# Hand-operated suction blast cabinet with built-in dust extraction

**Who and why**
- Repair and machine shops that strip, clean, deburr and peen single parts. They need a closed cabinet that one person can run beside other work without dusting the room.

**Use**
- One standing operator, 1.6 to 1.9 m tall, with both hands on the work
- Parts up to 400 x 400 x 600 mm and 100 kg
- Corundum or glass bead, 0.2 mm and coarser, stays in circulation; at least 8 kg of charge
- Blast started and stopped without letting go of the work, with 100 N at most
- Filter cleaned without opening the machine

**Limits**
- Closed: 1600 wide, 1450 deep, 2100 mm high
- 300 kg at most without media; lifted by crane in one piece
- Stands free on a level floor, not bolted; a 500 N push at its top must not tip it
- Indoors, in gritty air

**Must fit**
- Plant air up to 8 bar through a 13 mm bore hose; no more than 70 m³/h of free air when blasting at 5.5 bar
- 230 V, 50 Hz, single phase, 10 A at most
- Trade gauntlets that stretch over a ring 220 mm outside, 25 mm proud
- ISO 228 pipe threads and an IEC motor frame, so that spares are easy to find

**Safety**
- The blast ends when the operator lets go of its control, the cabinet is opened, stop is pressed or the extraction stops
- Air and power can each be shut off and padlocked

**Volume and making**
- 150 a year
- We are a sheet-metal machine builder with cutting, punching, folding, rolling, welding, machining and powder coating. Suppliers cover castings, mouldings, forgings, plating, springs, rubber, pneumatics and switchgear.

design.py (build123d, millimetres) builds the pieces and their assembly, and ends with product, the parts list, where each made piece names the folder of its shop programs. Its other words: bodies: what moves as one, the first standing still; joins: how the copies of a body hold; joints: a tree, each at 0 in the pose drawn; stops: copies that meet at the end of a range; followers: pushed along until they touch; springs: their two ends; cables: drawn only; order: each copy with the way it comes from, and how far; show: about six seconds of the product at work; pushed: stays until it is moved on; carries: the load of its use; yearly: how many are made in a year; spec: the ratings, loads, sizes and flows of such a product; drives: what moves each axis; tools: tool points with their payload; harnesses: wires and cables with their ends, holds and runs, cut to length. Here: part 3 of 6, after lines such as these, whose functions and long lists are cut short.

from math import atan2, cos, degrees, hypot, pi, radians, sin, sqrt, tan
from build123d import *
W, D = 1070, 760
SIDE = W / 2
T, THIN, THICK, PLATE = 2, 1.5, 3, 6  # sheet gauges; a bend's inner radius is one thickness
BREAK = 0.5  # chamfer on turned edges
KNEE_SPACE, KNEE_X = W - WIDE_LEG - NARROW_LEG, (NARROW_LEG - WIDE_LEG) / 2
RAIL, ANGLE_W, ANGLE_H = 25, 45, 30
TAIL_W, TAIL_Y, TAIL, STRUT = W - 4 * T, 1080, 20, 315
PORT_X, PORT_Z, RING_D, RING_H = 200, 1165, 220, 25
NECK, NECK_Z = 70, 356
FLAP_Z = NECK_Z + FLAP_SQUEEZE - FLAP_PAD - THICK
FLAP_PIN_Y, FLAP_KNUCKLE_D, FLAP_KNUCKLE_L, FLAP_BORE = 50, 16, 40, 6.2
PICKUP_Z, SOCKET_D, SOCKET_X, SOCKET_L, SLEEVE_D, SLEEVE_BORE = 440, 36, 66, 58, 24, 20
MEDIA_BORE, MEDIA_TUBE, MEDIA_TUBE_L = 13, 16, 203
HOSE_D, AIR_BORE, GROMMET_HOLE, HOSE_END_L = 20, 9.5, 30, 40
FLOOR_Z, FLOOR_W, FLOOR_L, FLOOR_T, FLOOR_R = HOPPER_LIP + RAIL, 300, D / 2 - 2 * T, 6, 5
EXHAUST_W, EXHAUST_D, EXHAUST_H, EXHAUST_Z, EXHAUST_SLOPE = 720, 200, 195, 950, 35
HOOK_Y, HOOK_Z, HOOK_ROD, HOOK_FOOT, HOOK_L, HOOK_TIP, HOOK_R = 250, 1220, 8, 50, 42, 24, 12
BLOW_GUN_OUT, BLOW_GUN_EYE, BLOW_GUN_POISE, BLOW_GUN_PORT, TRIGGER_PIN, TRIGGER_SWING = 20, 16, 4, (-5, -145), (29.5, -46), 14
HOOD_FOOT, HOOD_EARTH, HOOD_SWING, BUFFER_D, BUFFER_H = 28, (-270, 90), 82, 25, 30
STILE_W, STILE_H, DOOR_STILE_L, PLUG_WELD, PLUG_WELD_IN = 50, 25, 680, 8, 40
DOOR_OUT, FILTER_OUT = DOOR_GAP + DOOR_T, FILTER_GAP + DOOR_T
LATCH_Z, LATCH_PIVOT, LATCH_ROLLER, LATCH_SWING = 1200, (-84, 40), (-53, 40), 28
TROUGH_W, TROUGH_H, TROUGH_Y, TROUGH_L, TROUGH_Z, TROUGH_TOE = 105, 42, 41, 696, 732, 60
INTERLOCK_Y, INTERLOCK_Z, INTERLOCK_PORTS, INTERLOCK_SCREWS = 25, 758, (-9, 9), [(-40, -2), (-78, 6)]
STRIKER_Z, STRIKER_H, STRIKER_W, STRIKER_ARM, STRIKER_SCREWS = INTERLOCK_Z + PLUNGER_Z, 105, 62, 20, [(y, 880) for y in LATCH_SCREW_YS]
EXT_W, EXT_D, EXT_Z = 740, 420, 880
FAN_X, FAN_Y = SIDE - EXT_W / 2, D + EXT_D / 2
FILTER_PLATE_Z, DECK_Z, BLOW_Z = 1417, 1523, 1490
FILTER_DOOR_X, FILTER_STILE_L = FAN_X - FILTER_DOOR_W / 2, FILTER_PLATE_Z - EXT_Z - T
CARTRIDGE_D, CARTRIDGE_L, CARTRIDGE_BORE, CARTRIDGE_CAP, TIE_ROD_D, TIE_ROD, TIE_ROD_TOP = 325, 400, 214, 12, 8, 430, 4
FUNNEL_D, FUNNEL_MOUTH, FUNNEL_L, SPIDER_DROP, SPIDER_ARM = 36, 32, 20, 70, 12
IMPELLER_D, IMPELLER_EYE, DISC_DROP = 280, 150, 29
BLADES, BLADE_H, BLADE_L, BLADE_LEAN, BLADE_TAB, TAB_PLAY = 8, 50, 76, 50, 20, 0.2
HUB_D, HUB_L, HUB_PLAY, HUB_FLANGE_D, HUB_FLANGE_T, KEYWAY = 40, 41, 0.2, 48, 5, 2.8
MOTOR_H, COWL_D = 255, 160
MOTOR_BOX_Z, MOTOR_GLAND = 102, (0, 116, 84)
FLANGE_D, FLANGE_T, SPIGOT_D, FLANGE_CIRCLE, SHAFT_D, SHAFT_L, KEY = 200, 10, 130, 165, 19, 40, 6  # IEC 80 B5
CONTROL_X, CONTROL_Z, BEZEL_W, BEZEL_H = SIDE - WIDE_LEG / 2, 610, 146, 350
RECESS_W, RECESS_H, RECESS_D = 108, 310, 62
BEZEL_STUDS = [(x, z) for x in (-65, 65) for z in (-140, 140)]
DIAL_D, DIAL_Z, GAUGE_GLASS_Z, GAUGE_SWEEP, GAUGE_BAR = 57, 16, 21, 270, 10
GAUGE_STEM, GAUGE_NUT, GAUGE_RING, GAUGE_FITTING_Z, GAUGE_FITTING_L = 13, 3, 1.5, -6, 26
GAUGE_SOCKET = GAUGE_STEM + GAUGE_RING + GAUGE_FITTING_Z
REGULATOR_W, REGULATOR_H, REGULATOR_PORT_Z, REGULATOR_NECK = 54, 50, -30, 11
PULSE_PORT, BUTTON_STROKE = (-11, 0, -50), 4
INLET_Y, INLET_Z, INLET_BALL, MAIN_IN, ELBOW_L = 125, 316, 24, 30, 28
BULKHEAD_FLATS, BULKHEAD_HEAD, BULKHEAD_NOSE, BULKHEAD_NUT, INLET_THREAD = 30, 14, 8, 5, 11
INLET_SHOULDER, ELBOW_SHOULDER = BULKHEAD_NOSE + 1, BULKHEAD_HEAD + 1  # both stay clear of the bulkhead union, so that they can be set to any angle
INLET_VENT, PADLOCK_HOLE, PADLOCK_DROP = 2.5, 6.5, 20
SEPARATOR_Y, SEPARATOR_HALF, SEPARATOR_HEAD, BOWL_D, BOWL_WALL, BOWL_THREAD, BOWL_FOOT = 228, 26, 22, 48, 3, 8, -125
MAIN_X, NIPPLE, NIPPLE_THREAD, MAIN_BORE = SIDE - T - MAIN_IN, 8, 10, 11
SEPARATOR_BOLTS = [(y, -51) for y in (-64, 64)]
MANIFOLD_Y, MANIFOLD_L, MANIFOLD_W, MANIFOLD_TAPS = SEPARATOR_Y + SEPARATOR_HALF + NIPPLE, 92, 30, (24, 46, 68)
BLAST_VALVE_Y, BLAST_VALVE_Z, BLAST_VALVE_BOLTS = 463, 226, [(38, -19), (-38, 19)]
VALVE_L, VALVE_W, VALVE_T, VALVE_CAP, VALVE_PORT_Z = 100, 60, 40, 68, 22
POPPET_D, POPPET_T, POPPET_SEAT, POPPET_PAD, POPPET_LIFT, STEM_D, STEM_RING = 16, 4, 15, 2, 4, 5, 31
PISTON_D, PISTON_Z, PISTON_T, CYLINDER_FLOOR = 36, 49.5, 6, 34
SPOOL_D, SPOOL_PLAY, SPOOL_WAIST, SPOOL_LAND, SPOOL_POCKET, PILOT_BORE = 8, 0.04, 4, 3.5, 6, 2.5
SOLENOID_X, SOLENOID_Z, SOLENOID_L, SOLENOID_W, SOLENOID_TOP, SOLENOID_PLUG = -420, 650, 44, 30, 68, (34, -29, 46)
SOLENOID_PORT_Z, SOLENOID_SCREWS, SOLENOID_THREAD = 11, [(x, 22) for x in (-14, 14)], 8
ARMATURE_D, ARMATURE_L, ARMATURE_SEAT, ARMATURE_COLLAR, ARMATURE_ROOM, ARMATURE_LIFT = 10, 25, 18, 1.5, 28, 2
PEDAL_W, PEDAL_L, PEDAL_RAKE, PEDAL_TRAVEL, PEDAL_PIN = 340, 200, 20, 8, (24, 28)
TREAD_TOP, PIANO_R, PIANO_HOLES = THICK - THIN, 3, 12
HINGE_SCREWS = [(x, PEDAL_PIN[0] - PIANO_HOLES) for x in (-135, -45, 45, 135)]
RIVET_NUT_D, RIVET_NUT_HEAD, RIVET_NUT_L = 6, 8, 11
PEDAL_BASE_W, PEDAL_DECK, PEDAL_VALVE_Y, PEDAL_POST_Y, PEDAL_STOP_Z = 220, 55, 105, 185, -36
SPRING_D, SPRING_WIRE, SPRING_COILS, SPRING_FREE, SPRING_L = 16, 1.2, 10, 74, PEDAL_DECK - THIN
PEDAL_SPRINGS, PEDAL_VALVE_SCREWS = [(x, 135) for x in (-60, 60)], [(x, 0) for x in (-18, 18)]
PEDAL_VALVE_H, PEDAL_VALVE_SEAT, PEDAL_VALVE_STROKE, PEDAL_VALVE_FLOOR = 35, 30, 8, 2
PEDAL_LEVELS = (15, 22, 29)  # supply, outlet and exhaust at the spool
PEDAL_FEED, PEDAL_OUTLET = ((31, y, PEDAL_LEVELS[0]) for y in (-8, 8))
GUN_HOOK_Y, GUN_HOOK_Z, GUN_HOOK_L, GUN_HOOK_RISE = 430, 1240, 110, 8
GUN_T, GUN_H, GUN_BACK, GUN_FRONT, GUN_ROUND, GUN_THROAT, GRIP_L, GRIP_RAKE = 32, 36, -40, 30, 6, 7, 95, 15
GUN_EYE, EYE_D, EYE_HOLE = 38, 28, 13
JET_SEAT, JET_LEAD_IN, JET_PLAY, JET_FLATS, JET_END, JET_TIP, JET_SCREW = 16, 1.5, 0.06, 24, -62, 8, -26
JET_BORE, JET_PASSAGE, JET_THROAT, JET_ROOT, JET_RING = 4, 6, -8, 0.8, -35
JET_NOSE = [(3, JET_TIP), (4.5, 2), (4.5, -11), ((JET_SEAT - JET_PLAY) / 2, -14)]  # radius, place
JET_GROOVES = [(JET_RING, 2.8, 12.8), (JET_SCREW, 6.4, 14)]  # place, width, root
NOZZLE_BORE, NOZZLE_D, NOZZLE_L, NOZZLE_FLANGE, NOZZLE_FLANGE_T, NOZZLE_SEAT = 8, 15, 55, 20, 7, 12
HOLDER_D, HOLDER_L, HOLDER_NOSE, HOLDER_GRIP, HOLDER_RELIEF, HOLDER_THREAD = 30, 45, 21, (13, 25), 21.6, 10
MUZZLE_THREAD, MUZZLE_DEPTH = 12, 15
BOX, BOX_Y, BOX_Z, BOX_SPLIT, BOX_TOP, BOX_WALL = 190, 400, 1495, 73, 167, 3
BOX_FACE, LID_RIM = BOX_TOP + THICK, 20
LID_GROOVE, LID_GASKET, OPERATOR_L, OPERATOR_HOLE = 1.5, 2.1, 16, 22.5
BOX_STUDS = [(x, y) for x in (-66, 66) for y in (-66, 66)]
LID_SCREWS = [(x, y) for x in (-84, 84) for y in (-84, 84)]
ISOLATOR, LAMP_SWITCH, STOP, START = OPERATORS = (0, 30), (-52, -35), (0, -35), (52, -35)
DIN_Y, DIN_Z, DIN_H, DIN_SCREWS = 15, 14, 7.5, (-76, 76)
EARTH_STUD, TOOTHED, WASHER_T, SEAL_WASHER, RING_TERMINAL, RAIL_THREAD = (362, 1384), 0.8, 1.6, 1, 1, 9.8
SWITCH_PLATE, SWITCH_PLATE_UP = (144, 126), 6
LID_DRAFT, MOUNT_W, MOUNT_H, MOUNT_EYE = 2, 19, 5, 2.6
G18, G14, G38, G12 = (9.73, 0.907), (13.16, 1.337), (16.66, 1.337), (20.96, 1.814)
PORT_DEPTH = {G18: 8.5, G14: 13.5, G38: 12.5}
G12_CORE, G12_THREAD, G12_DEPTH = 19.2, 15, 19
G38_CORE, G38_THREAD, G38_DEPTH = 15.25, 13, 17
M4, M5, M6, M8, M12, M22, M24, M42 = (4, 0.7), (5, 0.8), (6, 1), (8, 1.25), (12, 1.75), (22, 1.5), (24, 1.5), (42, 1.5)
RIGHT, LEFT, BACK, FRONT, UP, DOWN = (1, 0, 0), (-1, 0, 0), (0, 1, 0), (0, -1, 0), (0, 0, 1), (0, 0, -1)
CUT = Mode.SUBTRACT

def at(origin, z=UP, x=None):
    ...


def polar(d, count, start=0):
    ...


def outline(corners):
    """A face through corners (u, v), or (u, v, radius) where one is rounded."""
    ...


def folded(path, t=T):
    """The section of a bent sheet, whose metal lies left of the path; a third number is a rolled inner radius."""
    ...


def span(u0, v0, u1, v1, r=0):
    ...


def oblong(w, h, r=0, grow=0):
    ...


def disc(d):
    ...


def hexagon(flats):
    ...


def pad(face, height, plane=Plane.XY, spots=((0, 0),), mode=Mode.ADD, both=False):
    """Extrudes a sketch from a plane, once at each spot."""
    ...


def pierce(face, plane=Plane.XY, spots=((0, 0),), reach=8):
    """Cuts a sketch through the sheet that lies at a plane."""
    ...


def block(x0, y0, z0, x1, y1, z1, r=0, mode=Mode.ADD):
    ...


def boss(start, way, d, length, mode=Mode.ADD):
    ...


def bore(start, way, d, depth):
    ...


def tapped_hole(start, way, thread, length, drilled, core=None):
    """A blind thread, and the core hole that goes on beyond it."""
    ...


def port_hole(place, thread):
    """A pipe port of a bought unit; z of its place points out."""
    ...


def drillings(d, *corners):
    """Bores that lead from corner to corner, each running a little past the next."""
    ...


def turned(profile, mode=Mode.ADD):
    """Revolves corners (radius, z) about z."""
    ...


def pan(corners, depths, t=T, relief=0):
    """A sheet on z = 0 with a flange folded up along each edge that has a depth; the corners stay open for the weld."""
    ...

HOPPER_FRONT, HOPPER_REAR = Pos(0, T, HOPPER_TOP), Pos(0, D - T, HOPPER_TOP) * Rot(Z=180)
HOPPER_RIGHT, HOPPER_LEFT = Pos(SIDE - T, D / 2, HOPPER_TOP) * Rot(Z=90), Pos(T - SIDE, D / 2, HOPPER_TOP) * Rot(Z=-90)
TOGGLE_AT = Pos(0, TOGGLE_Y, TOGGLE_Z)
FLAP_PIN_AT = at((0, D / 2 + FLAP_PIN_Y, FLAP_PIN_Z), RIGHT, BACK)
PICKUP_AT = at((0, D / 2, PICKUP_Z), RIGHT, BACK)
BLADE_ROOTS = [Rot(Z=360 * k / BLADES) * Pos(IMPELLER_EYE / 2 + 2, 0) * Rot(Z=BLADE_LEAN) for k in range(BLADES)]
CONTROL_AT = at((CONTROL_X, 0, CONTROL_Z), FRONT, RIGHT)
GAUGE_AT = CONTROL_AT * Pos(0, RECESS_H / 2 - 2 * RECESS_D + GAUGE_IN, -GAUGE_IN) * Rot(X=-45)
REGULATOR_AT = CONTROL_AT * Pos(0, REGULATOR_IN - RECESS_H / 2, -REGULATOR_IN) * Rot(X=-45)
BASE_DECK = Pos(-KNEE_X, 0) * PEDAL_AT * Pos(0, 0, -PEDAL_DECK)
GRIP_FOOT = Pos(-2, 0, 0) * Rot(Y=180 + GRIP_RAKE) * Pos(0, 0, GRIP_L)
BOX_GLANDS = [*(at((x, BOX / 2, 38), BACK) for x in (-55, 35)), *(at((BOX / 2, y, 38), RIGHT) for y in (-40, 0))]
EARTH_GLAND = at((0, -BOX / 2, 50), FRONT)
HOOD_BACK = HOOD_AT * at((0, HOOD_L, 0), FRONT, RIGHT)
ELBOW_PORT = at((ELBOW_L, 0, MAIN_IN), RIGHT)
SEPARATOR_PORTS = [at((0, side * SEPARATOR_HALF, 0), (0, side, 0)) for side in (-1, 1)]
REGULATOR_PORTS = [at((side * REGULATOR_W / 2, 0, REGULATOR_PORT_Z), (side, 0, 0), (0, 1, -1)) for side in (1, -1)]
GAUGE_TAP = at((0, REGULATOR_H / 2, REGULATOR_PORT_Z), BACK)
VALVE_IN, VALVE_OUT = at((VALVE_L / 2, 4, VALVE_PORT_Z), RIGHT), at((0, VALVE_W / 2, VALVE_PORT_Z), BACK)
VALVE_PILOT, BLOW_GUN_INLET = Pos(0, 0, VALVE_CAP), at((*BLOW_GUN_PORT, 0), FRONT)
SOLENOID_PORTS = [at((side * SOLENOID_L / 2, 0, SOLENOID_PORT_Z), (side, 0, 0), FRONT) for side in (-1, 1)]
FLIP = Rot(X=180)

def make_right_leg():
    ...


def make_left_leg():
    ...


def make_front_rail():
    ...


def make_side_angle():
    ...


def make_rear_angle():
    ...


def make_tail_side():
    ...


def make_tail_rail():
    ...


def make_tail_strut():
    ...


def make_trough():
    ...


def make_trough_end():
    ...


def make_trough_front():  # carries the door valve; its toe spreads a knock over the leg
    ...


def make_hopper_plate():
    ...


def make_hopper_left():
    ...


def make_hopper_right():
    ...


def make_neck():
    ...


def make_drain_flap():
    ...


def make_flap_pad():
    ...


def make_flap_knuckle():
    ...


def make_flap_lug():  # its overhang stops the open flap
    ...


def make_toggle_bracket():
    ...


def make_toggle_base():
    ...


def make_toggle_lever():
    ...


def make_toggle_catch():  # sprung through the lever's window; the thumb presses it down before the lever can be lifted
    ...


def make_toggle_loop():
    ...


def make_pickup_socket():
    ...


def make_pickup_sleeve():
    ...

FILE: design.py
def make_motor_case():
    cowl = MOTOR_H - 80
    with BuildPart() as p:
        turned([(12.6, 2), (55, 2), (55, -3.5), (SPIGOT_D / 2 - 0.02, -3.5), (SPIGOT_D / 2 - 0.02, 0), (FLANGE_D / 2, 0), (FLANGE_D / 2, FLANGE_T), (58, FLANGE_T),
                (65, 40), (65, cowl), (COWL_D / 2, cowl), (COWL_D / 2, MOTOR_H, 20), (0, MOTOR_H), (0, 60), (12.6, 60)])
        with BuildSketch(Plane.XY.offset(45)):
            with PolarLocations(71, 24):
                Rectangle(15, 3)
        extrude(amount=cowl - 45)
        block(-55, 55, MOTOR_BOX_Z, 55, 135, cowl, 6)  # terminal and capacitor box
        boss(MOTOR_GLAND, UP, 20, MOTOR_BOX_Z - MOTOR_GLAND[2])
        pierce(oblong(8, 8), Plane.XY.offset(MOTOR_H), [(12 * i, 12 * j) for i in range(-4, 5) for j in range(-4, 5) if 1.5 < hypot(i, j) < 4.4], 4)
        pierce(disc(12), spots=polar(FLANGE_CIRCLE, 4, 45), reach=FLANGE_T)
    return p.part


def key_seat():
    return oblong(KEY, 32, KEY / 2), KEY, Plane.YZ.offset(SHAFT_D / 2 - 3.5), [(0, -SHAFT_L / 2)]


def make_motor_shaft():  # keyed shaft 19
    with BuildPart() as p:
        turned([(0, 59.9), (12.5, 59.9), (12.5, 0), (SHAFT_D / 2, 0), (SHAFT_D / 2, 1 - SHAFT_L), (SHAFT_D / 2 - 1, -SHAFT_L), (3, -SHAFT_L), (3, 20 - SHAFT_L), (0, 20 - SHAFT_L)])
        pad(*key_seat(), mode=CUT)
    return p.part


def make_key():
    with BuildPart() as p:
        pad(*key_seat())
    return p.part


def make_impeller_hub():  # keyed hub 19
    r, neck, seat, end, step = SHAFT_D / 2, HUB_D / 2, (HUB_D - HUB_PLAY) / 2, -HUB_L, THICK - DISC_DROP
    with BuildPart() as p:
        turned([(r + BREAK, 0), (neck - 1, 0), (neck, -1), (neck, step + HUB_FLANGE_T), (HUB_FLANGE_D / 2, step + HUB_FLANGE_T), (HUB_FLANGE_D / 2, step),
                (seat, step), (seat, end + 1), (seat - 1, end), (r + BREAK, end), (r, end + BREAK), (r, -BREAK)])
        block(0, -KEY / 2, end, r + KEYWAY, KEY / 2, 0, mode=CUT)
    return p.part


def bladed_ring(hole, t):
    """A side of the impeller, with a slot for each blade's tab."""
    pad(disc(IMPELLER_D) - disc(hole), t)
    for root in BLADE_ROOTS:
        pierce(oblong(BLADE_TAB + TAB_PLAY, T + TAB_PLAY), Plane(root), [(BLADE_L / 2, -T / 2)])


def make_impeller_disc():
    with BuildPart() as p:
        bladed_ring(HUB_D, THICK)
    return p.part


def make_impeller_blade():  # leans backward; its tabs stand in disc and shroud
    with BuildPart() as p:
        block(0, 0, 0, BLADE_L, BLADE_H, T)
        block((BLADE_L - BLADE_TAB) / 2, -T, 0, (BLADE_L + BLADE_TAB) / 2, BLADE_H + T, T)
    return p.part


def make_impeller_shroud():
    with BuildPart() as p:
        bladed_ring(IMPELLER_EYE, T)
    return p.part


# Air controls

def recess_path():
    """Depth and height of the two vees that hold gauge and regulator."""
    half = [(0, RECESS_H / 2), (RECESS_D, RECESS_H / 2 - RECESS_D), (0, RECESS_H / 2 - 2 * RECESS_D)]
    return half + [(y, -z) for y, z in half[::-1]]


def make_control_bezel():
    with BuildPart() as p:
        pad(oblong(BEZEL_W, BEZEL_H, 3) - oblong(RECESS_W, RECESS_H), THICK)
        pierce(disc(5), spots=BEZEL_STUDS)
    return p.part


def make_control_recess():
    with BuildPart() as p:
        pad(folded(recess_path()), RECESS_W / 2, Plane.YZ, both=True)
        for place, d in ((GAUGE_AT, 13.5), (CONTROL_AT, OPERATOR_HOLE), (REGULATOR_AT, 42.5)):
            pierce(disc(d), Plane(Pos(-CONTROL_X, 0, -CONTROL_Z) * place))
    return p.part


def make_control_cheek():
    with BuildPart() as p:
        pad(outline([(0, RECESS_H / 2 + 6), *((y + 6, z, 2) for y, z in recess_path()[1:-1]), (0, -RECESS_H / 2 - 6)]), T)
    return p.part


def make_gauge_case():
    with BuildPart() as p:
        turned([(0, -GAUGE_STEM), (G14[0] / 2, -GAUGE_STEM), (G14[0] / 2, 0), (31, 0), (31, 17), (33.5, 17), (33.5, 24, 3), (DIAL_D / 2, 24), (DIAL_D / 2, DIAL_Z), (0, DIAL_Z)])
        bore((0, 0, 0), DOWN, 3, GAUGE_STEM)
    return p.part


def make_gauge_dial():  # a long tick for each bar
    step = GAUGE_SWEEP / GAUGE_BAR
    with BuildPart() as p:
        pad(disc(DIAL_D) - disc(2.1), 1)
        with BuildSketch(Plane.XY.offset(1)):
            with PolarLocations(23.5, GAUGE_BAR + 1, 90 - GAUGE_SWEEP / 2, GAUGE_SWEEP, endpoint=True):
                Rectangle(6, 0.9)
            with PolarLocations(25, GAUGE_BAR, 90 - (GAUGE_SWEEP - step) / 2, GAUGE_SWEEP - step, endpoint=True):
                Rectangle(3, 0.6)
        extrude(amount=-0.3, mode=CUT)
    return p.part


def make_gauge_needle():
    with BuildPart() as p:
        pad(disc(7), 2)
        pad(disc(2), -1)
        pad(outline([(-9, -1.6), (23, -0.4), (23, 0.4), (-9, 1.6)]), 0.6, Plane.XY.offset(1))
    return p.part


def make_gauge_glass():
    with BuildPart() as p:
        pad(disc(DIAL_D), 2)
    return p.part


def make_gauge_fitting():  # the gauge's stem seals on a ring at the floor of its socket
    with BuildPart() as p:
        pad(hexagon(19), 16)
        pad(disc(13), GAUGE_FITTING_L)
        bore((0, 0, 0), UP, G14[0], GAUGE_SOCKET)
        Hole(2)
    return p.part


def make_regulator():  # air comes in below the seat and leaves above it; diaphragm and poppet are left out
    z, (inlet, outlet) = REGULATOR_PORT_Z, (place.position.X for place in REGULATOR_PORTS)
    with BuildPart() as p:
        pad(oblong(REGULATOR_W, REGULATOR_H, 6), T - REGULATOR_H, Plane.XY.offset(-T))
        boss((0, 0, -62), UP, M42[0], 62 + REGULATOR_NECK)
        bore((0, 0, REGULATOR_NECK), DOWN, 20.1, 14)
        for place in REGULATOR_PORTS:
            port_hole(place, G38)
        port_hole(GAUGE_TAP, G18)
        turned([(0, -58), (15, -58), (15, z - 11), (5, z - 11), (5, z - 6), (7, z - 6), (7, z + 10), (0, z + 10)], CUT)
        block(9, -7, -50, inlet - PORT_DEPTH[G38] + 1, 7, z + 3, mode=CUT)
        bore((outlet, 0, z), RIGHT, MAIN_BORE, -outlet)
        bore(GAUGE_TAP.position, FRONT, 3, REGULATOR_H / 2)
    return p.part


def make_regulator_knob():
    with BuildPart() as p:
        turned([(0, -2.9), (10, -2.9), (10, REGULATOR_NECK + 0.1), (20, REGULATOR_NECK + 0.1), (19, 44, 3), (14, 44), (14, 46, 1), (0, 46)])
        pad(disc(5), 30, Plane.XY.offset(18), polar(42, 12), CUT)
    return p.part


def make_regulator_nut():
    with BuildPart() as p:
        pad(disc(56) - disc(42), 9)
        pad(disc(6), 9, spots=polar(59, 12), mode=CUT)
    return p.part


def make_button_bezel():  # 22 device
    with BuildPart() as p:
        turned([(0, -OPERATOR_L), (11, -OPERATOR_L), (11, 0), (14.75, 0), (14.75, 10, 2), (8.05, 10), (8.05, -10), (0, -10)])
    return p.part


def button(d, height):
    with BuildPart() as p:
        turned([(0, -6), (8, -6), (8, 14), (11, 14), (d / 2, max(height - 14, 15)), (d / 2, height, 3), (0, height + 1)])
    return p.part


def make_pulse_button_valve():
    with BuildPart() as p:
        block(-19, -15, -42, 19, 15, 0, 3)
        boss(PULSE_PORT, UP, 12, 8)
        bore((0, 0, 0), DOWN, 22, OPERATOR_L)
    return p.part


def make_inlet_valve():  # when shut it vents all the machine's air, and takes a padlock
    barbs = [c for z in (48, 55, 62) for c in ((6.2, z), (7, z), (6.2, z + 6.9))]
    with BuildPart() as p:
        turned([(0, INLET_SHOULDER), (10, INLET_SHOULDER), (10, 15), (12, 17), (12, 34), (10, 36), (6.2, 42), *barbs, (0, 68.9)])
        boss((0, 0, INLET_SHOULDER), DOWN, G38[0], INLET_THREAD)
        for z in (INLET_SHOULDER, 35):
            pad(hexagon(22), 7, Plane.XY.offset(z))
        boss((0, 0, INLET_BALL), LEFT, 13, 18)
        pad(outline(span(-PADLOCK_DROP - 6, -6, 6, 6, 5)) - Pos(-PADLOCK_DROP, 0) * disc(PADLOCK_HOLE), T, Plane.YZ.offset(-18), [(0, INLET_BALL)])
        bore((0, 0, INLET_BALL), BACK, INLET_VENT, 13)
        Hole(4.5)
        with Locations((0, 0, INLET_BALL)):
            Sphere(8.1, mode=CUT)
        bore((0, 0, INLET_BALL), LEFT, 7.1, 18)
    return p.part


def make_inlet_lever():  # with its stem and ball
    with BuildPart() as p:
        Sphere(8, rotation=(90, 0, 0))
        boss((0, 0, 0), LEFT, 7, 25)
        pad(outline(span(-64, -6, 8, 6, 5)), -4, Plane.YZ.offset(-18.5))
        bore((0, -9, 0), BACK, 9, 18)
        bore((0, 0, 0), DOWN, INLET_VENT, 9)
        bore((0, -PADLOCK_DROP, 0), LEFT, PADLOCK_HOLE, 25)
    return p.part


def make_bulkhead_union():  # its nut clamps the leg, which so takes the lever's torque and the hose's pull; G3/8 right through
    with BuildPart() as p:
        pad(hexagon(BULKHEAD_FLATS), -BULKHEAD_HEAD, Plane.XY.offset(-T))
        boss((0, 0, -T), UP, M24[0], T + BULKHEAD_NOSE)
        Hole(G38[0] / 2)
    return p.part


def make_inlet_elbow():
    with BuildPart() as p:
        boss((0, 0, ELBOW_SHOULDER), UP, 23, MAIN_IN + 12 - ELBOW_SHOULDER)
        boss((0, 0, ELBOW_SHOULDER), DOWN, G38[0], INLET_THREAD)
        boss((0, 0, MAIN_IN), RIGHT, 22, ELBOW_L)
        bore((0, 0, 0), UP, 12, MAIN_IN + 6)
        port_hole(ELBOW_PORT, G38)
        bore(ELBOW_PORT.position, LEFT, MAIN_BORE, ELBOW_L)
    return p.part


def make_separator():  # the head with its wall bracket: vanes spin the air down the bowl, and it leaves dry by the middle tube
    half, seat, tube = SEPARATOR_HALF, -SEPARATOR_HEAD, MAIN_BORE + 3
    with BuildPart() as p:
        block(-half, -half, seat, MAIN_IN, half, SEPARATOR_HEAD, 2)
        pad(outline([(-76, -63, 4), (76, -63, 4), (76, -39, 4), (24, 0), (-24, 0), (-76, -39, 4)]), -T, Plane.YZ.offset(MAIN_IN))
        pierce(disc(6.6), Plane.YZ.offset(MAIN_IN), SEPARATOR_BOLTS, T)
        pad(disc(M42[0]) - disc(M42[0] - 4), -BOWL_THREAD, Plane.XY.offset(seat))
        boss((0, 0, seat), DOWN, tube, 40)
        for k in range(6):
            pad(oblong(1.5, 12), BOWL_D / 2 - BOWL_WALL - 6.5, Plane(Rot(Z=60 * k) * at((6, 0, seat - 14), RIGHT, (0, 1, 1))))
        for place in SEPARATOR_PORTS:
            port_hole(place, G38)
        block(-10, -15.5, seat, 10, -tube / 2 - 0.5, 6, 2, CUT)
        drillings(MAIN_BORE, (0, 0, seat - 40), (0, 0, 0), (0, half, 0))
    return p.part


def make_separator_bowl():  # with its drain cock
    r, seat, floor = BOWL_D / 2, -SEPARATOR_HEAD, BOWL_FOOT + BOWL_WALL
    with BuildPart() as p:
        turned([(r - BOWL_WALL, seat), (r, seat), (r, BOWL_FOOT, 15), (6, BOWL_FOOT), (6, BOWL_FOOT - 17), (0, BOWL_FOOT - 17), (0, floor),
                (r - BOWL_WALL, floor, 15 - BOWL_WALL)])
    return p.part


def nipple(length):
    with BuildPart() as p:
        pad(hexagon(19), length)
        boss((0, 0, -NIPPLE_THREAD), UP, G38[0], length + 2 * NIPPLE_THREAD)
        Hole(MAIN_BORE / 2)
    return p.part


def make_manifold():
    with BuildPart() as p:
        pad(oblong(MANIFOLD_W, MANIFOLD_W), -MANIFOLD_L, Plane.XZ)
        bore((0, 0, 0), BACK, G38_CORE, MANIFOLD_L)
        for y, way in ((0, BACK), (MANIFOLD_L, FRONT)):
            bore((0, y, 0), way, G38[0], G38_THREAD)  # G3/8 port
        pad(disc(G18[0]), MANIFOLD_W, spots=[(0, y) for y in MANIFOLD_TAPS], mode=CUT)  # G1/8
    return p.part


def make_blast_valve():  # z points away from the leg: inlet room, seat, outlet room, stem guide, pilot cylinder
    seat, guide, head = MAIN_BORE / 2, STEM_D / 2 + 0.05, PISTON_Z + PISTON_T
    with BuildPart() as p:
        pad(oblong(VALVE_L, VALVE_W, 4), VALVE_T)
        pad(disc(52), VALVE_CAP)
        pad(disc(6.6), VALVE_T, spots=BLAST_VALVE_BOLTS, mode=CUT)
        for place, thread in ((VALVE_IN, G38), (VALVE_OUT, G38), (VALVE_PILOT, G18)):
            port_hole(place, thread)
        turned([(0, 3), (11, 3), (11, POPPET_SEAT), (seat, POPPET_SEAT), (seat, POPPET_SEAT + 2), (9, POPPET_SEAT + 2), (9, STEM_RING - 3), (guide, STEM_RING - 3),
                (guide, CYLINDER_FLOOR), (PISTON_D / 2, CYLINDER_FLOOR), (PISTON_D / 2, head + 0.1), (2, head + 0.1), (2, VALVE_CAP), (0, VALVE_CAP)], CUT)
        pad(disc(STEM_D + 2.5), 1, Plane.XY.offset(STEM_RING), mode=CUT, both=True)
        block(24, -2, 3, VALVE_L / 2 - PORT_DEPTH[G38], 10, VALVE_PORT_Z + 6, mode=CUT)
        block(0, -2, 3, 24, 10, POPPET_SEAT - 2, mode=CUT)
        bore(VALVE_OUT.position + Vector(0, 0, 0.5), FRONT, MAIN_BORE - 1, VALVE_W / 2)
        bore((0, 0, VALVE_T + 2), FRONT, 2, VALVE_W / 2)  # vent under the piston
    return p.part


def make_poppet():  # with its stem and piston: pilot air pushes it off the seat, and the spring and the blast air shut it
    r, stem, face, ring = PISTON_D / 2 - 0.05, STEM_D / 2, POPPET_SEAT - POPPET_PAD, PISTON_Z + PISTON_T / 2
    with BuildPart() as p:
        turned([(0, face - POPPET_T), (POPPET_D / 2, face - POPPET_T, 1), (POPPET_D / 2, face), (stem, face), (stem, PISTON_Z), (r, PISTON_Z),
                (r, PISTON_Z + PISTON_T), (0, PISTON_Z + PISTON_T)])
        pad(disc(PISTON_D) - disc(PISTON_D - 3.3), 1.35, Plane.XY.offset(ring), mode=CUT, both=True)
    return p.part


def make_poppet_pad():
    return washer(STEM_D, POPPET_D, POPPET_PAD + 0.3)


def make_solenoid_valve():  # with its coil and plug; without current it shuts the pilot air off and vents the pedal's line through the core
    half, seat, way, guide = SOLENOID_W / 2, ARMATURE_SEAT, PILOT_BORE / 2, ARMATURE_D / 2 + 0.05
    core, (_, plug_y, plug_z) = seat + ARMATURE_L + ARMATURE_LIFT, SOLENOID_PLUG
    with BuildPart() as p:
        pad(oblong(SOLENOID_L, SOLENOID_W, 2), SOLENOID_W)
        pad(oblong(SOLENOID_W - 2, SOLENOID_W - 2, 4), plug_z + half)
        pad(disc(14), SOLENOID_TOP)
        block(-14, plug_y - half, plug_z - 14, 14, plug_y + half, plug_z + 14, 2)
        boss(SOLENOID_PLUG, LEFT, 18, 22)
        for place in SOLENOID_PORTS:
            port_hole(place, G18)
        for x, z in SOLENOID_SCREWS:
            bore((x, half, z), FRONT, M4[0], SOLENOID_THREAD)
        turned([(0, seat), (3, seat), (3, seat - 2), (8.5, seat - 2), (8.5, ARMATURE_ROOM), (guide, ARMATURE_ROOM), (guide, core), (way, core), (way, SOLENOID_TOP),
                (0, SOLENOID_TOP)], CUT)
        drillings(PILOT_BORE, SOLENOID_PORTS[0].position, (0, 0, SOLENOID_PORT_Z), (0, 0, seat))
        drillings(PILOT_BORE, SOLENOID_PORTS[1].position, (6, 0, SOLENOID_PORT_Z), (6, 0, seat))
    return p.part


def make_solenoid_armature():  # the vented air passes along its two grooves
    with BuildPart() as p:
        pad(disc(ARMATURE_D), ARMATURE_L)
        pad(disc(4), ARMATURE_L, spots=polar(ARMATURE_D, 2), mode=CUT)
        pad(disc(ARMATURE_D + 3), ARMATURE_COLLAR)
    return p.part


FITTINGS = {6: (G18[0], 6, 13, 16), 12: (G38[0], 9, 21, 22)}  # by tube: thread, its length, flats, reach of the mouth


def push_in(tube):
    thread, length, flats, reach = FITTINGS[tube]
    with BuildPart() as p:
        pad(disc(thread), -length)
        pad(hexagon(flats), reach - 7)
        pad(disc(flats - 2), reach)
        Hole(tube / 3)
    return p.part


def push_in_elbow(tube):
    thread, length, flats, reach = FITTINGS[tube]
    with BuildPart() as p:
        pad(disc(thread), -length)
        pad(hexagon(flats), 5)
        pad(disc(flats - 1), 16 + flats / 2)
        boss((0, 0, 16), RIGHT, flats - 2, reach + 4)
        bore((0, 0, -length), UP, tube * 0.8, length + 16 + tube / 2)
        bore((0, 0, 16), RIGHT, tube * 2 / 3, reach + 4)
    return p.part

def hose_end(thread, passage):  # screwed onto the hose once that is through its grommet
    with BuildPart() as p:
        pad(disc(thread), -11)
        pad(hexagon(round(thread + 5)), 8)
        turned([(0, 8), (9, 8), (9, 11), (12, 11, 2), (12, HOSE_END_L), (0, HOSE_END_L)])
        Hole(passage / 2)
    return p.part


def make_p_clip():
    with BuildPart() as p:
        pad(disc(16), 7, Plane.YZ, [(-17, 8)], both=True)
        block(-7, -17, 0, 7, 8, 2)
        pierce(disc(12), Plane.YZ, [(-17, 8)])
        Hole(6.6 / 2)
    return p.part


def twin_clip(d):
    """A self-adhesive clip for two tubes or cables along x, d + 2 apart."""
    with BuildPart() as p:
        block(-15, -d - 12, 0, 15, d + 4, 1.5, 2)
        pad(outline([(-d - 3, 0), (d + 3, 0), (d + 3, d + 4, 3), (-d - 3, d + 4, 3)]), 12, Plane.YZ, both=True)
        pierce(disc(d), Plane.YZ, [(side * (d / 2 + 1), d / 2 + 2) for side in (-1, 1)], 15)
    return p.part


# Pedal

def make_pedal_tread():
    """Built tread down; the hinge's pin lies along x. A tongue of the rear flange carries the stop screw."""
    rear, screw = Plane.XZ.offset(-PEDAL_L), TREAD_TOP - PEDAL_STOP_Z
    with BuildPart() as p:
        pan(span(-PEDAL_W / 2, 4, PEDAL_W / 2, PEDAL_L), [0, 16, screw + 11, 16], THICK)
        for side in (1, -1):
            pierce(outline(span(side * 25, 30, side * PEDAL_W, 2 * screw, 5)), rear)
        pierce(disc(10), spots=PEDAL_SPRINGS)
        pierce(disc(8.7), rear, [(0, screw)])
    return p.part


def make_pedal_mat():
    with BuildPart() as p:
        block(5 - PEDAL_W / 2, 18, 0, PEDAL_W / 2 - 5, PEDAL_L - 4, THICK, 2)
    return p.part


def hinge_leaf(side):
    """One leaf of a piano hinge, with every other knuckle."""
    with BuildPart() as p:
        block(-165, 0, -PIANO_R, 165, side * 20, THIN - PIANO_R)
        boss((-165, 0, 0), RIGHT, 2 * PIANO_R, 330)
        pierce(oblong(30.4, 7), spots=[(30 * k, 0) for k in range(-5, 6) if k % 2 == (side > 0)])
        boss((-165, 0, 0), RIGHT, 3.1 if side > 0 else 3, 330, CUT if side > 0 else Mode.ADD)
        if side < 0:
            pierce(disc(4.5), Plane((0, -PEDAL_PIN[0])), HINGE_SCREWS)
    return p.part


def make_pedal_base():  # notched for the stop screw
    deck, length = Plane(BASE_DECK), PEDAL_POST_Y - THICK
    end = deck.from_local_coords((0, length, -THICK))
    with BuildPart() as p:
        pad(folded([(RAIL, 14), (RAIL, 0), (end.Y - end.Z / tan(radians(PEDAL_RAKE)), 0), (end.Y, end.Z)], THICK), PEDAL_BASE_W / 2, Plane.YZ, both=True)
        pierce(disc(10), deck, PEDAL_SPRINGS)
        pierce(disc(5.4), deck, [(x, PEDAL_VALVE_Y + y) for x, y in PEDAL_VALVE_SCREWS])
        pierce(oblong(12, 28, 3), deck, [(0, length)])
    return p.part


def trodden(y):
    """The height of the trodden tread's underside above the base's deck, at y from the hinge."""
    return PEDAL_DECK - THIN / cos(radians(PEDAL_TRAVEL)) - y * tan(radians(PEDAL_TRAVEL))


def make_pedal_stop():  # the base's rear leg: the tread comes down on its top, and the stop screw rises against the slot's end
    half, top, slot = PEDAL_BASE_W / 2, trodden(PEDAL_POST_Y), 36
    foot = PEDAL_DECK - PEDAL_PIN[1] / cos(radians(PEDAL_RAKE)) - (PEDAL_POST_Y - THICK) * tan(radians(PEDAL_RAKE))
    with BuildPart() as p:
        pad(outline([(-half, foot), (half, foot), (half, top, 3), (-half, top, 3)]), THICK)
        pierce(oblong(7, slot, 3.5), spots=[(0, PEDAL_DECK + PEDAL_STOP_Z + (M6[0] - slot) / 2)])
    return p.part


def make_pedal_spring():  # 0.65 N/mm; with the valve, the foot presses with 77 N over 14 in the middle of the tread
    with BuildPart() as p:
        pad(disc(SPRING_D) - disc(SPRING_D - 2 * SPRING_WIRE), SPRING_L)
    return p.part


def make_pedal_valve():  # at rest its spool vents the blast valve's cylinder; trodden, it joins supply and outlet
    supply, outlet, exhaust = PEDAL_LEVELS
    with BuildPart() as p:
        pad(oblong(50, 32, 2), PEDAL_VALVE_H)
        pad(disc(4.5), PEDAL_VALVE_H, spots=PEDAL_VALVE_SCREWS, mode=CUT)
        pad(disc(8), PEDAL_VALVE_H, Plane.XY.offset(PEDAL_VALVE_SEAT), PEDAL_VALVE_SCREWS, CUT)
        bore((0, 0, PEDAL_VALVE_FLOOR), UP, SPOOL_D + SPOOL_PLAY, PEDAL_VALVE_H)
        for mouth in (PEDAL_FEED, PEDAL_OUTLET):
            boss(mouth, LEFT, 12, 6)
            bore(mouth, LEFT, 4, mouth[0] + 2)
        drillings(PILOT_BORE, (0, PEDAL_FEED[1], supply), (0, 0, supply))
        drillings(PILOT_BORE, (0, PEDAL_OUTLET[1], supply), (0, PEDAL_OUTLET[1], outlet), (0, 0, outlet))
        bore((0, 0, exhaust), FRONT, PILOT_BORE, 16)
        bore((0, 0, PEDAL_VALVE_FLOOR + 1), FRONT, 1.5, 16)  # vent of the spring's room
    return p.part


# Gun

def gun_outline():
    """Corners in x and z, anticlockwise from the top of the breech: grip, muzzle, eye."""
    top, eye, rake = GUN_H / 2, EYE_D / 2, tan(radians(GRIP_RAKE))
    heel, toe = ((GRIP_FOOT * Pos(side * GUN_T / 2, 0)).position for side in (1, -1))
    return [(GUN_BACK, top), (GUN_BACK, -top), (heel.X - (top + heel.Z) * rake, -top, GUN_THROAT), (heel.X, heel.Z), (toe.X, toe.Z),
            (toe.X - (top + toe.Z) * rake, -top, GUN_THROAT), (GUN_FRONT, -top), (GUN_FRONT, top),
            (eye, top, GUN_THROAT), (eye, GUN_EYE + eye, eye), (-eye, GUN_EYE + eye, eye), (-eye, top, GUN_THROAT)]


def make_gun_body():
    muzzle, foot = (GUN_FRONT, 0, 0), Plane(GRIP_FOOT)
    ports = (Plane.YZ.offset(GUN_BACK), Plane.YZ.offset(GUN_FRONT), foot)
    with BuildPart() as p:
        pad(outline(gun_outline()), GUN_T / 2, Plane.XZ, both=True)
        rims = [edge for face in p.faces().filter_by(Axis.Y) for edge in face.edges()]
        fillet([edge for edge in rims if all(abs(port.to_local_coords(edge @ 0.5).Z) > BREAK for port in ports)], GUN_ROUND)
        with Locations(at((GUN_BACK, 0, 0), LEFT)):
            CounterSinkHole(JET_SEAT / 2, JET_SEAT / 2 + JET_LEAD_IN * tan(radians(30)), counter_sink_angle=60)
        bore(muzzle, LEFT, NOZZLE_FLANGE, GUN_FRONT - NOZZLE_SEAT)
        tapped_hole(muzzle, LEFT, M24, MUZZLE_THREAD, MUZZLE_DEPTH)
        bore(foot.origin, -foot.z_dir, MEDIA_BORE, GRIP_L)
        tapped_hole(foot.origin, -foot.z_dir, G12, G12_THREAD, G12_DEPTH, G12_CORE)  # G1/2 port
        bore((JET_SCREW, 0, 0), UP, M6[0], GUN_H / 2)
        pierce(disc(EYE_HOLE), Plane.XZ, [(0, GUN_EYE)], GUN_T / 2)
    return p.part


def make_air_jet():
    r, point = (JET_SEAT - JET_PLAY) / 2, tan(radians(20)) / 2
    grooves = [c for z, w, root in JET_GROOVES for c in ((r, z - w / 2), (root / 2, z - w / 2), (root / 2, z + w / 2), (r, z + w / 2))]
    floor = JET_END + G38_DEPTH
    with BuildPart() as p:
        turned([(0, JET_END), (JET_FLATS / 2, JET_END), (JET_FLATS / 2 + 2, JET_END + 2), (JET_FLATS / 2 + 2, GUN_BACK), (r, GUN_BACK, JET_ROOT),
                *grooves, *JET_NOSE[::-1], (0, JET_TIP)])
        pad(hexagon(JET_FLATS), JET_END, both=True, mode=Mode.INTERSECT)
        Hole(JET_BORE / 2)
        tapped_hole((0, 0, JET_END), UP, G38, G38_THREAD, G38_DEPTH, G38_CORE)  # G3/8 port
        turned([(0, floor), (G38_CORE / 2, floor), (JET_PASSAGE / 2, floor + (G38_CORE - JET_PASSAGE) * point), (JET_PASSAGE / 2, JET_THROAT),
                (0, JET_THROAT + JET_PASSAGE * point)], CUT)
    return p.part


def make_nozzle():
    flange, r = NOZZLE_FLANGE / 2 - 0.05, NOZZLE_D / 2 - 0.1
    with BuildPart() as p:
        turned([(7.5, 0), (flange, 0), (flange, NOZZLE_FLANGE_T), (r, NOZZLE_FLANGE_T), (r, NOZZLE_L), (NOZZLE_BORE / 2, NOZZLE_L), (NOZZLE_BORE / 2, 10)])
    return p.part


def make_nozzle_holder():  # its grip is knurled
    r, (shoulder, taper) = M24[0] / 2, HOLDER_GRIP
    with BuildPart() as p:
        turned([(0, 0), (r - 1, 0), (r, 1), (r, HOLDER_THREAD), (HOLDER_RELIEF / 2, HOLDER_THREAD), (HOLDER_RELIEF / 2, shoulder), (HOLDER_D / 2, shoulder),
                (HOLDER_D / 2, taper), (HOLDER_NOSE / 2, HOLDER_L), (0, HOLDER_L)])
        Hole(NOZZLE_D / 2)
    return p.part


def make_gun_hook():  # its foot is welded along the wall, and its peg rises so that the gun stays on it
    with BuildPart() as p:
        with BuildLine(Plane.XZ) as way:
            FilletPolyline((0, -HOOK_FOOT), (0, 0), *polar(2 * GUN_HOOK_L, 1, GUN_HOOK_RISE), radius=HOOK_R)
        sweep(Pos(0, 0, -HOOK_FOOT) * disc(HOOK_ROD), way.line)
    return p.part


def make_blow_gun():  # clears the dust off the work before the door is opened
    u, v = BLOW_GUN_PORT
    with BuildPart() as p:
        pad(outline([(-24, -17, 8), (44, -17, 3), (44, -36, 3), (14, -38, 10), (u + 13, v, 4), (u - 13, v, 4), (-16, -60, 30), (-24, -40, 10)]), 11, both=True)
        fillet([edge for face in p.faces().filter_by(Axis.Z) for edge in face.edges()], 2.5)
        eye = [(BLOW_GUN_POISE, 0)]  # over the centre of mass
        pad(outline([(-11, -18), (11, -18), (11, 11, 11), (-11, 11, 11)]), 2, spots=eye, both=True)
        pierce(disc(BLOW_GUN_EYE), spots=eye)
        for z in (5.2, -8):
            block(23, -52, z, 36, -30, z + 2.8, 5)  # cheeks of the trigger
        boss((*TRIGGER_PIN, -8), UP, 3, 16)
        boss((44, -25, 0), RIGHT, 8, 76)
        boss((106, -25, 0), RIGHT, 11, 14)
        bore((120, -25, 0), LEFT, 2, 70)
        port_hole(BLOW_GUN_INLET, G18)
    return p.part


def make_blow_gun_trigger():
    with BuildPart() as p:
        pad(outline([(25, -41.5, 3), (34, -41.5, 3), (35, -75, 40), (44, -125, 2), (39, -126, 2), (27, -80, 40)]), 5, both=True)
        pierce(disc(3.1), spots=[TRIGGER_PIN])
    return p.part


def make_blow_gun_hook():  # its foot is welded along the wall
    r, rise = HOOK_ROD / 2, HOOK_TIP * sin(pi / 4)
    with BuildPart() as p:
        with BuildLine(Plane.XZ) as way:
            FilletPolyline((r, HOOK_FOOT), (r, 0), (HOOK_L, 0), (HOOK_L + rise, rise), radius=HOOK_R)
        sweep(Pos(r, 0, HOOK_FOOT) * disc(HOOK_ROD), way.line)
    return p.part


# Starter box

def make_box_base():
    floor = 2 * BOX_WALL
    with BuildPart() as p:
        pad(oblong(BOX, BOX, 6), BOX_SPLIT - BOX_WALL, Plane.XY.offset(BOX_WALL))
        pad(oblong(BOX, BOX, 6, -BOX_WALL), BOX_SPLIT, Plane.XY.offset(floor), mode=CUT)
        pad(oblong(17, 17, 3), BOX_SPLIT - floor, Plane.XY.offset(floor), LID_SCREWS)
        pad(disc(16), BOX_WALL, spots=BOX_STUDS)
        pad(disc(12), DIN_Z - floor, Plane.XY.offset(floor), [(x, DIN_Y) for x in DIN_SCREWS])
        pad(disc(4), -RAIL_THREAD, Plane.XY.offset(DIN_Z), [(x, DIN_Y) for x in DIN_SCREWS], CUT)
        pad(disc(4), -14, Plane.XY.offset(BOX_SPLIT), LID_SCREWS, CUT)
        pierce(disc(5.5), spots=BOX_STUDS)
        for place in BOX_GLANDS:
            pierce(disc(16.2), Plane(place), reach=BOX_WALL)
        pierce(disc(12.2), Plane(EARTH_GLAND), reach=BOX_WALL)
    return p.part


def make_box_lid():
    height = BOX_TOP - BOX_SPLIT
    corners = [(x * BOX / 2, y * BOX / 2) for x in (-1, 1) for y in (-1, 1)]
    with BuildPart() as room:
        extrude(oblong(BOX, BOX, 8, -BOX_WALL), height - BOX_WALL, taper=LID_DRAFT)
        pad(oblong(42, 42, 7), height, spots=corners, mode=CUT)
    with BuildPart() as p:
        extrude(oblong(BOX, BOX, 6), height, taper=LID_DRAFT)
        pad(oblong(36, 36, 4), height, Plane.XY.offset(LID_RIM), corners, CUT)
        add(room.part, mode=CUT)
        pad(disc(4.5), LID_RIM, spots=LID_SCREWS, mode=CUT)
        pad(lid_seam(0.6), LID_GROOVE, mode=CUT)
        pierce(disc(OPERATOR_HOLE), Plane.XY.offset(height), OPERATORS)  # 22 hole
    return p.part


def lid_seam(lip):
    return oblong(BOX, BOX, 6, -lip) - oblong(BOX, BOX, 6, lip - BOX_WALL)


def make_box_gasket():  # foamed into the lid's groove
    with BuildPart() as p:
        pad(lid_seam(0.7), -LID_GASKET, Plane.XY.offset(LID_GROOVE))
    return p.part


def make_switch_plate():  # the operators clamp it to the lid
    with BuildPart() as p:
        pad(oblong(*SWITCH_PLATE, 6), THICK, spots=[(0, SWITCH_PLATE_UP)])
        pierce(disc(OPERATOR_HOLE), spots=OPERATORS)  # 22 hole
    return p.part


def make_isolator_plate():
    with BuildPart() as p:
        pad(oblong(66, 66, 5), 8)
        pad(disc(22), -OPERATOR_L)
        bore((0, 0, 8), DOWN, 16.1, 18)
    return p.part


def selector(d, base, height):
    """A round knob with a grip across it."""
    with BuildPart() as p:
        turned([(0, -9.9), (8, -9.9), (8, base), (d / 2, base), (d / 2 - 2, base + 8), (0, base + 8)])
        block(-d / 2, -5.5, base + 1, d / 2, 5.5, height, 4)
    return p.part


def switch_block(w, h, depth):  # screwed onto its operator behind the lid
    with BuildPart() as p:
        block(-w / 2, -h / 2, -depth, w / 2, h / 2, 0, 3)
        bore((0, 0, 0), DOWN, 22, 15)
    return p.part


def make_tie_mount():  # a tie or cord passes under its bridge along y
    with BuildPart() as p:
        pad(oblong(MOUNT_W, MOUNT_W, 2), THIN)
        pad(oblong(10, 6), MOUNT_H)
        pierce(oblong(5, 2 * (MOUNT_EYE - THIN)), Plane.XZ, [(0, MOUNT_EYE)])
    return p.part


def make_din_rail():  # 35 x 7.5
    half = [(13.5, 0), (13.5, 6.5), (17.5, 6.5), (17.5, 7.5), (12.5, 7.5), (12.5, 1)]
    with BuildPart() as p:
        pad(outline(half + [(-y, z) for y, z in half[::-1]]), 84, Plane.YZ, both=True)
        pierce(disc(4.5), spots=[(x, 0) for x in DIN_SCREWS])
    return p.part


def rail_unit(width, below, above, shoulder, height):  # latched behind the rail's lips
    with BuildPart() as p:
        block(-width / 2, -below, -3, width / 2, above, shoulder)
        block(-width / 2, 16 - below, shoulder, width / 2, above - 16, height)
        pierce(outline([(-17.6, 0), (-17.6, -1), (-16.9, -1), (-17.6, -3), (17.6, -3), (16.9, -1), (17.6, -1), (17.6, 0)]), Plane.YZ, reach=width)
    return p.part


# Standard parts
FLATS = {4: 7, 5: 8, 6: 10, 8: 13, 10: 16}
NUT_HEIGHT = {4: 3.2, 5: 4.7, 6: 5.2, 8: 6.8, 10: 8.4}
LOCK_NUT_HEIGHT = {4: 5, 5: 6.2, 6: 7, 10: 11.4}
HEX_HEAD = {6: 4, 10: 6.4}
BUTTON_HEAD = {4: (7.6, 2.2, 2.5), 5: (9.5, 2.75, 3), 6: (10.5, 3.3, 4)}  # across, high, key


def button_screw(d, length):
    across, high, key = BUTTON_HEAD[d]
    with BuildPart() as p:
        turned([(0, -length), (d / 2, -length), (d / 2, 0), (across / 2, 0), (across / 2, high * 0.4), (across / 4, high), (0, high)])
        pad(hexagon(key), -high / 2, Plane.XY.offset(high), mode=CUT)
    return p.part


def cap_screw(length):  # M4
    with BuildPart() as p:
        turned([(0, -length), (2, -length), (2, 0), (3.5, 0), (3.5, 4), (0, 4)])
        pad(hexagon(3), -2.2, Plane.XY.offset(4), mode=CUT)
    return p.part


def hex_bolt(d, length):
    with BuildPart() as p:
        pad(hexagon(FLATS[d]), HEX_HEAD[d])
        pad(disc(d), -length)
    return p.part


def rod(d, length):
    with BuildPart() as p:
        pad(disc(d), length)
    return p.part


def nut(d, flats=None, height=None):
    with BuildPart() as p:
        pad(hexagon(flats or FLATS[d]) - disc(d), height or NUT_HEIGHT[d])
    return p.part


def lock_nut(d):
    with BuildPart() as p:
        add(nut(d))
        pad(disc(0.9 * FLATS[d]) - disc(d), LOCK_NUT_HEIGHT[d])
    return p.part


def dome_nut(d):
    r = 0.475 * FLATS[d]
    with BuildPart() as p:
        pad(hexagon(FLATS[d]), 0.8 * d)
        turned([(0, 0), (r, 0), (r, 2 * d, r), (0, 2 * d)])
        bore((0, 0, 0), UP, d, 1.2 * d)
    return p.part


def make_wing_nut():  # M8
    with BuildPart() as p:
        turned([(0, 0), (8, 0), (6.4, 10.4), (0, 10.4)])
        for side in (-1, 1):
            pad(outline([(side * 5, 3), (side * 15, 10), (side * 20, 18.4, 2), (side * 13, 20.8, 2), (side * 5, 10)]), 1.6, Plane.XZ, both=True)
        Hole(4)
    return p.part


def washer(hole, across, thick):
    with BuildPart() as p:
        pad(disc(across) - disc(hole), thick)
    return p.part


def toothed_washer(d):
    """Its teeth bite through the paint and carry the earth."""
    across = {5: 10, 6: 11, 10: 18}[d]
    with BuildPart() as p:
        pad(disc(across) - disc(1.06 * d), TOOTHED)
        pad(disc(0.2 * d), TOOTHED, spots=polar(across, 12), mode=CUT)
    return p.part


def clinch_nut(d):
    shank, across, high = {4: (5.4, 7.9, 2), 5: (6.4, 8.7, 2), 6: (8.7, 11, 4)}[d]
    with BuildPart() as p:
        turned([(d / 2, -0.9), (shank / 2, -0.9), (shank / 2, 0), (across / 2, 0), (across / 2, high), (d / 2, high)])
    return p.part


def make_rivet_nut():  # M4, countersunk; the bulge that setting raises behind the wall is left out
    r, head = RIVET_NUT_D / 2, RIVET_NUT_HEAD / 2
    with BuildPart() as p:
        turned([(M4[0] / 2, 0), (head, 0), (r, r - head), (r, -RIVET_NUT_L), (M4[0] / 2, -RIVET_NUT_L)])
    return p.part


def o_ring(hole, cord):
    with BuildPart() as p:
        Torus((hole + cord) / 2, cord / 2)
    return p.part


def coil(d, wire, length):
    return washer(d - 2 * wire, d, length)


def gland(thread, cable):
    flats, height = {12: (15, 22), 16: (19, 25)}[thread]
    with BuildPart() as p:
        pad(hexagon(flats), 3.5)
        turned([(0, -8), (thread / 2, -8), (thread / 2, 5.5), (0.56 * flats, 5.5), (0.56 * flats, height, 4), (0, height)])
        Hole(cable / 2)
    return p.part


if __name__ == "__main__":
    def each(piece, places):
        return [place * piece for place in places]

    def spots(frame, points, z=0, turn=Location()):
        return [frame * Pos(*point, z) * turn for point in points]

    def in_door(frame, width, height):
        return frame * at((width - THIN - STILE_W / 2, height / 2, THIN + STILE_H / 2), BACK, RIGHT)

    filter_jamb = Pos(SIDE - T - STILE_W / 2, D + EXT_D - T - STILE_H / 2, FILTER_PLATE_Z - FILTER_STILE_L / 2)
    right_wall, left_wall = at((SIDE, 0, 0), RIGHT, BACK), at((-SIDE, 0, LATCH_Z), RIGHT, BACK)
    hood_earth, valve_front = HOOD_BACK * Pos(*HOOD_EARTH, THIN), at((-SIDE, TROUGH_Y - THICK, INTERLOCK_Z), FRONT, RIGHT)
    extractor, ports = Pos(FAN_X, FAN_Y), (PORT_X, -PORT_X)
    exhaust, lug = Pos(SIDE - T - EXHAUST_W, D - T, EXHAUST_Z), FLAP_KNUCKLE_L / 2 + 0.5
    floor_halves = [Pos(0, D / 2, FLOOR_Z + FLOOR_T / 2) * Rot(X=a) * Pos(0, 0.5) for a in (180, 0)]
    plain_washer, wing_nut, screwed_leaf, welded_leaf = washer(8.4, 16, WASHER_T), make_wing_nut(), hinge_leaf(-1), hinge_leaf(1)
    striker, spider = at((-SIDE - DOOR_OUT, INTERLOCK_Y, STRIKER_Z), RIGHT, BACK), extractor * Pos(0, 0, FILTER_PLATE_Z - SPIDER_DROP)
    cartridge_end = extractor * Pos(0, 0, FILTER_PLATE_Z - CARTRIDGE_L) * FLIP
    bezel, contacts, terminal, gland_nut = make_button_bezel(), switch_block(30, 38, 38), rail_unit(12, 40, 40, 30, 34), nut(16, 20, 4)
    fuse_holder, earth_nut_zs = rail_unit(17.5, 40, 40, 42, 58), (TOOTHED, TOOTHED + NUT_HEIGHT[5] + RING_TERMINAL)
    assembly = Compound(children=[
        Pos(SIDE, 0, 0) * make_right_leg(),  # Right leg-1
        Pos(-SIDE, 0, 0) * make_left_leg(),  # Left leg-1
        Pos(KNEE_X, 0, 0) * make_front_rail(),  # Front rail-1
        *each(make_rivet_nut(), spots(Pos(KNEE_X, 0), HINGE_SCREWS, RAIL)),  # Rivet nut
        *each(make_side_angle(), [Pos(side * (SIDE - T), D / 2) * Rot(Z=90 * side) for side in (1, -1)]),  # Side angle
        Pos(0, D - 2 * T) * Rot(Z=180) * make_rear_angle(),  # Rear angle-1
        *each(make_tail_side(), [at((side * TAIL_W / 2, D, TAIL / 2), (0, 0, side), BACK) for side in (1, -1)]),  # Tail side
        Pos(TAIL_W / 2, TAIL_Y, TAIL / 2) * Rot(Z=180) * make_tail_rail(),  # Tail rail-1
        *each(make_tail_strut(), [at((side * (TAIL_W - TAIL) / 2, D + STRUT, TAIL), RIGHT, (0, -1, 1)) for side in (1, -1)]),  # Tail strut
        Pos(-SIDE, TROUGH_Y, TROUGH_Z) * make_trough(),  # Trough-1
        at((-SIDE, TROUGH_Y, TROUGH_Z), FRONT, RIGHT) * make_trough_front(),  # Trough front-1
        at((-SIDE, TROUGH_Y + TROUGH_L + THICK, TROUGH_Z), FRONT, RIGHT) * make_trough_end(),  # Trough end-1

        *each(make_hopper_plate(), [HOPPER_FRONT, HOPPER_REAR]),  # Hopper plate
        HOPPER_RIGHT * make_hopper_right(),  # Hopper right-1
        HOPPER_LEFT * make_hopper_left(),  # Hopper left-1
        Pos(0, D / 2, NECK_Z) * make_neck(),  # Neck-1
        Pos(0, D / 2, FLAP_Z) * make_drain_flap(),  # Drain flap-1
        Pos(0, D / 2, FLAP_Z + THICK) * make_flap_pad(),  # Flap pad-1
        FLAP_PIN_AT * make_flap_knuckle(),  # Flap knuckle-1
        *each(make_flap_lug(), [FLAP_PIN_AT * Pos(0, 0, z) for z in (lug, -lug - THICK)]),  # Flap lug
        FLAP_PIN_AT * Pos(0, 0, lug + THICK) * hex_bolt(6, 55),  # Flap bolt-1
        FLAP_PIN_AT * FLIP * Pos(0, 0, lug + THICK) * lock_nut(6),  # Flap nut-1
        TOGGLE_AT * make_toggle_bracket(),  # Toggle bracket-1
        TOGGLE_AT * make_toggle_base(),  # Toggle base-1
        TOGGLE_AT * make_toggle_lever(),  # Toggle lever-1
        TOGGLE_AT * make_toggle_loop(),  # Toggle loop-1
        TOGGLE_AT * make_toggle_catch(),  # Toggle catch-1
        PICKUP_AT * Pos(0, 0, SOCKET_X) * make_pickup_socket(),  # Pickup socket-1
        PICKUP_AT * make_pickup_sleeve(),  # Pickup sleeve-1
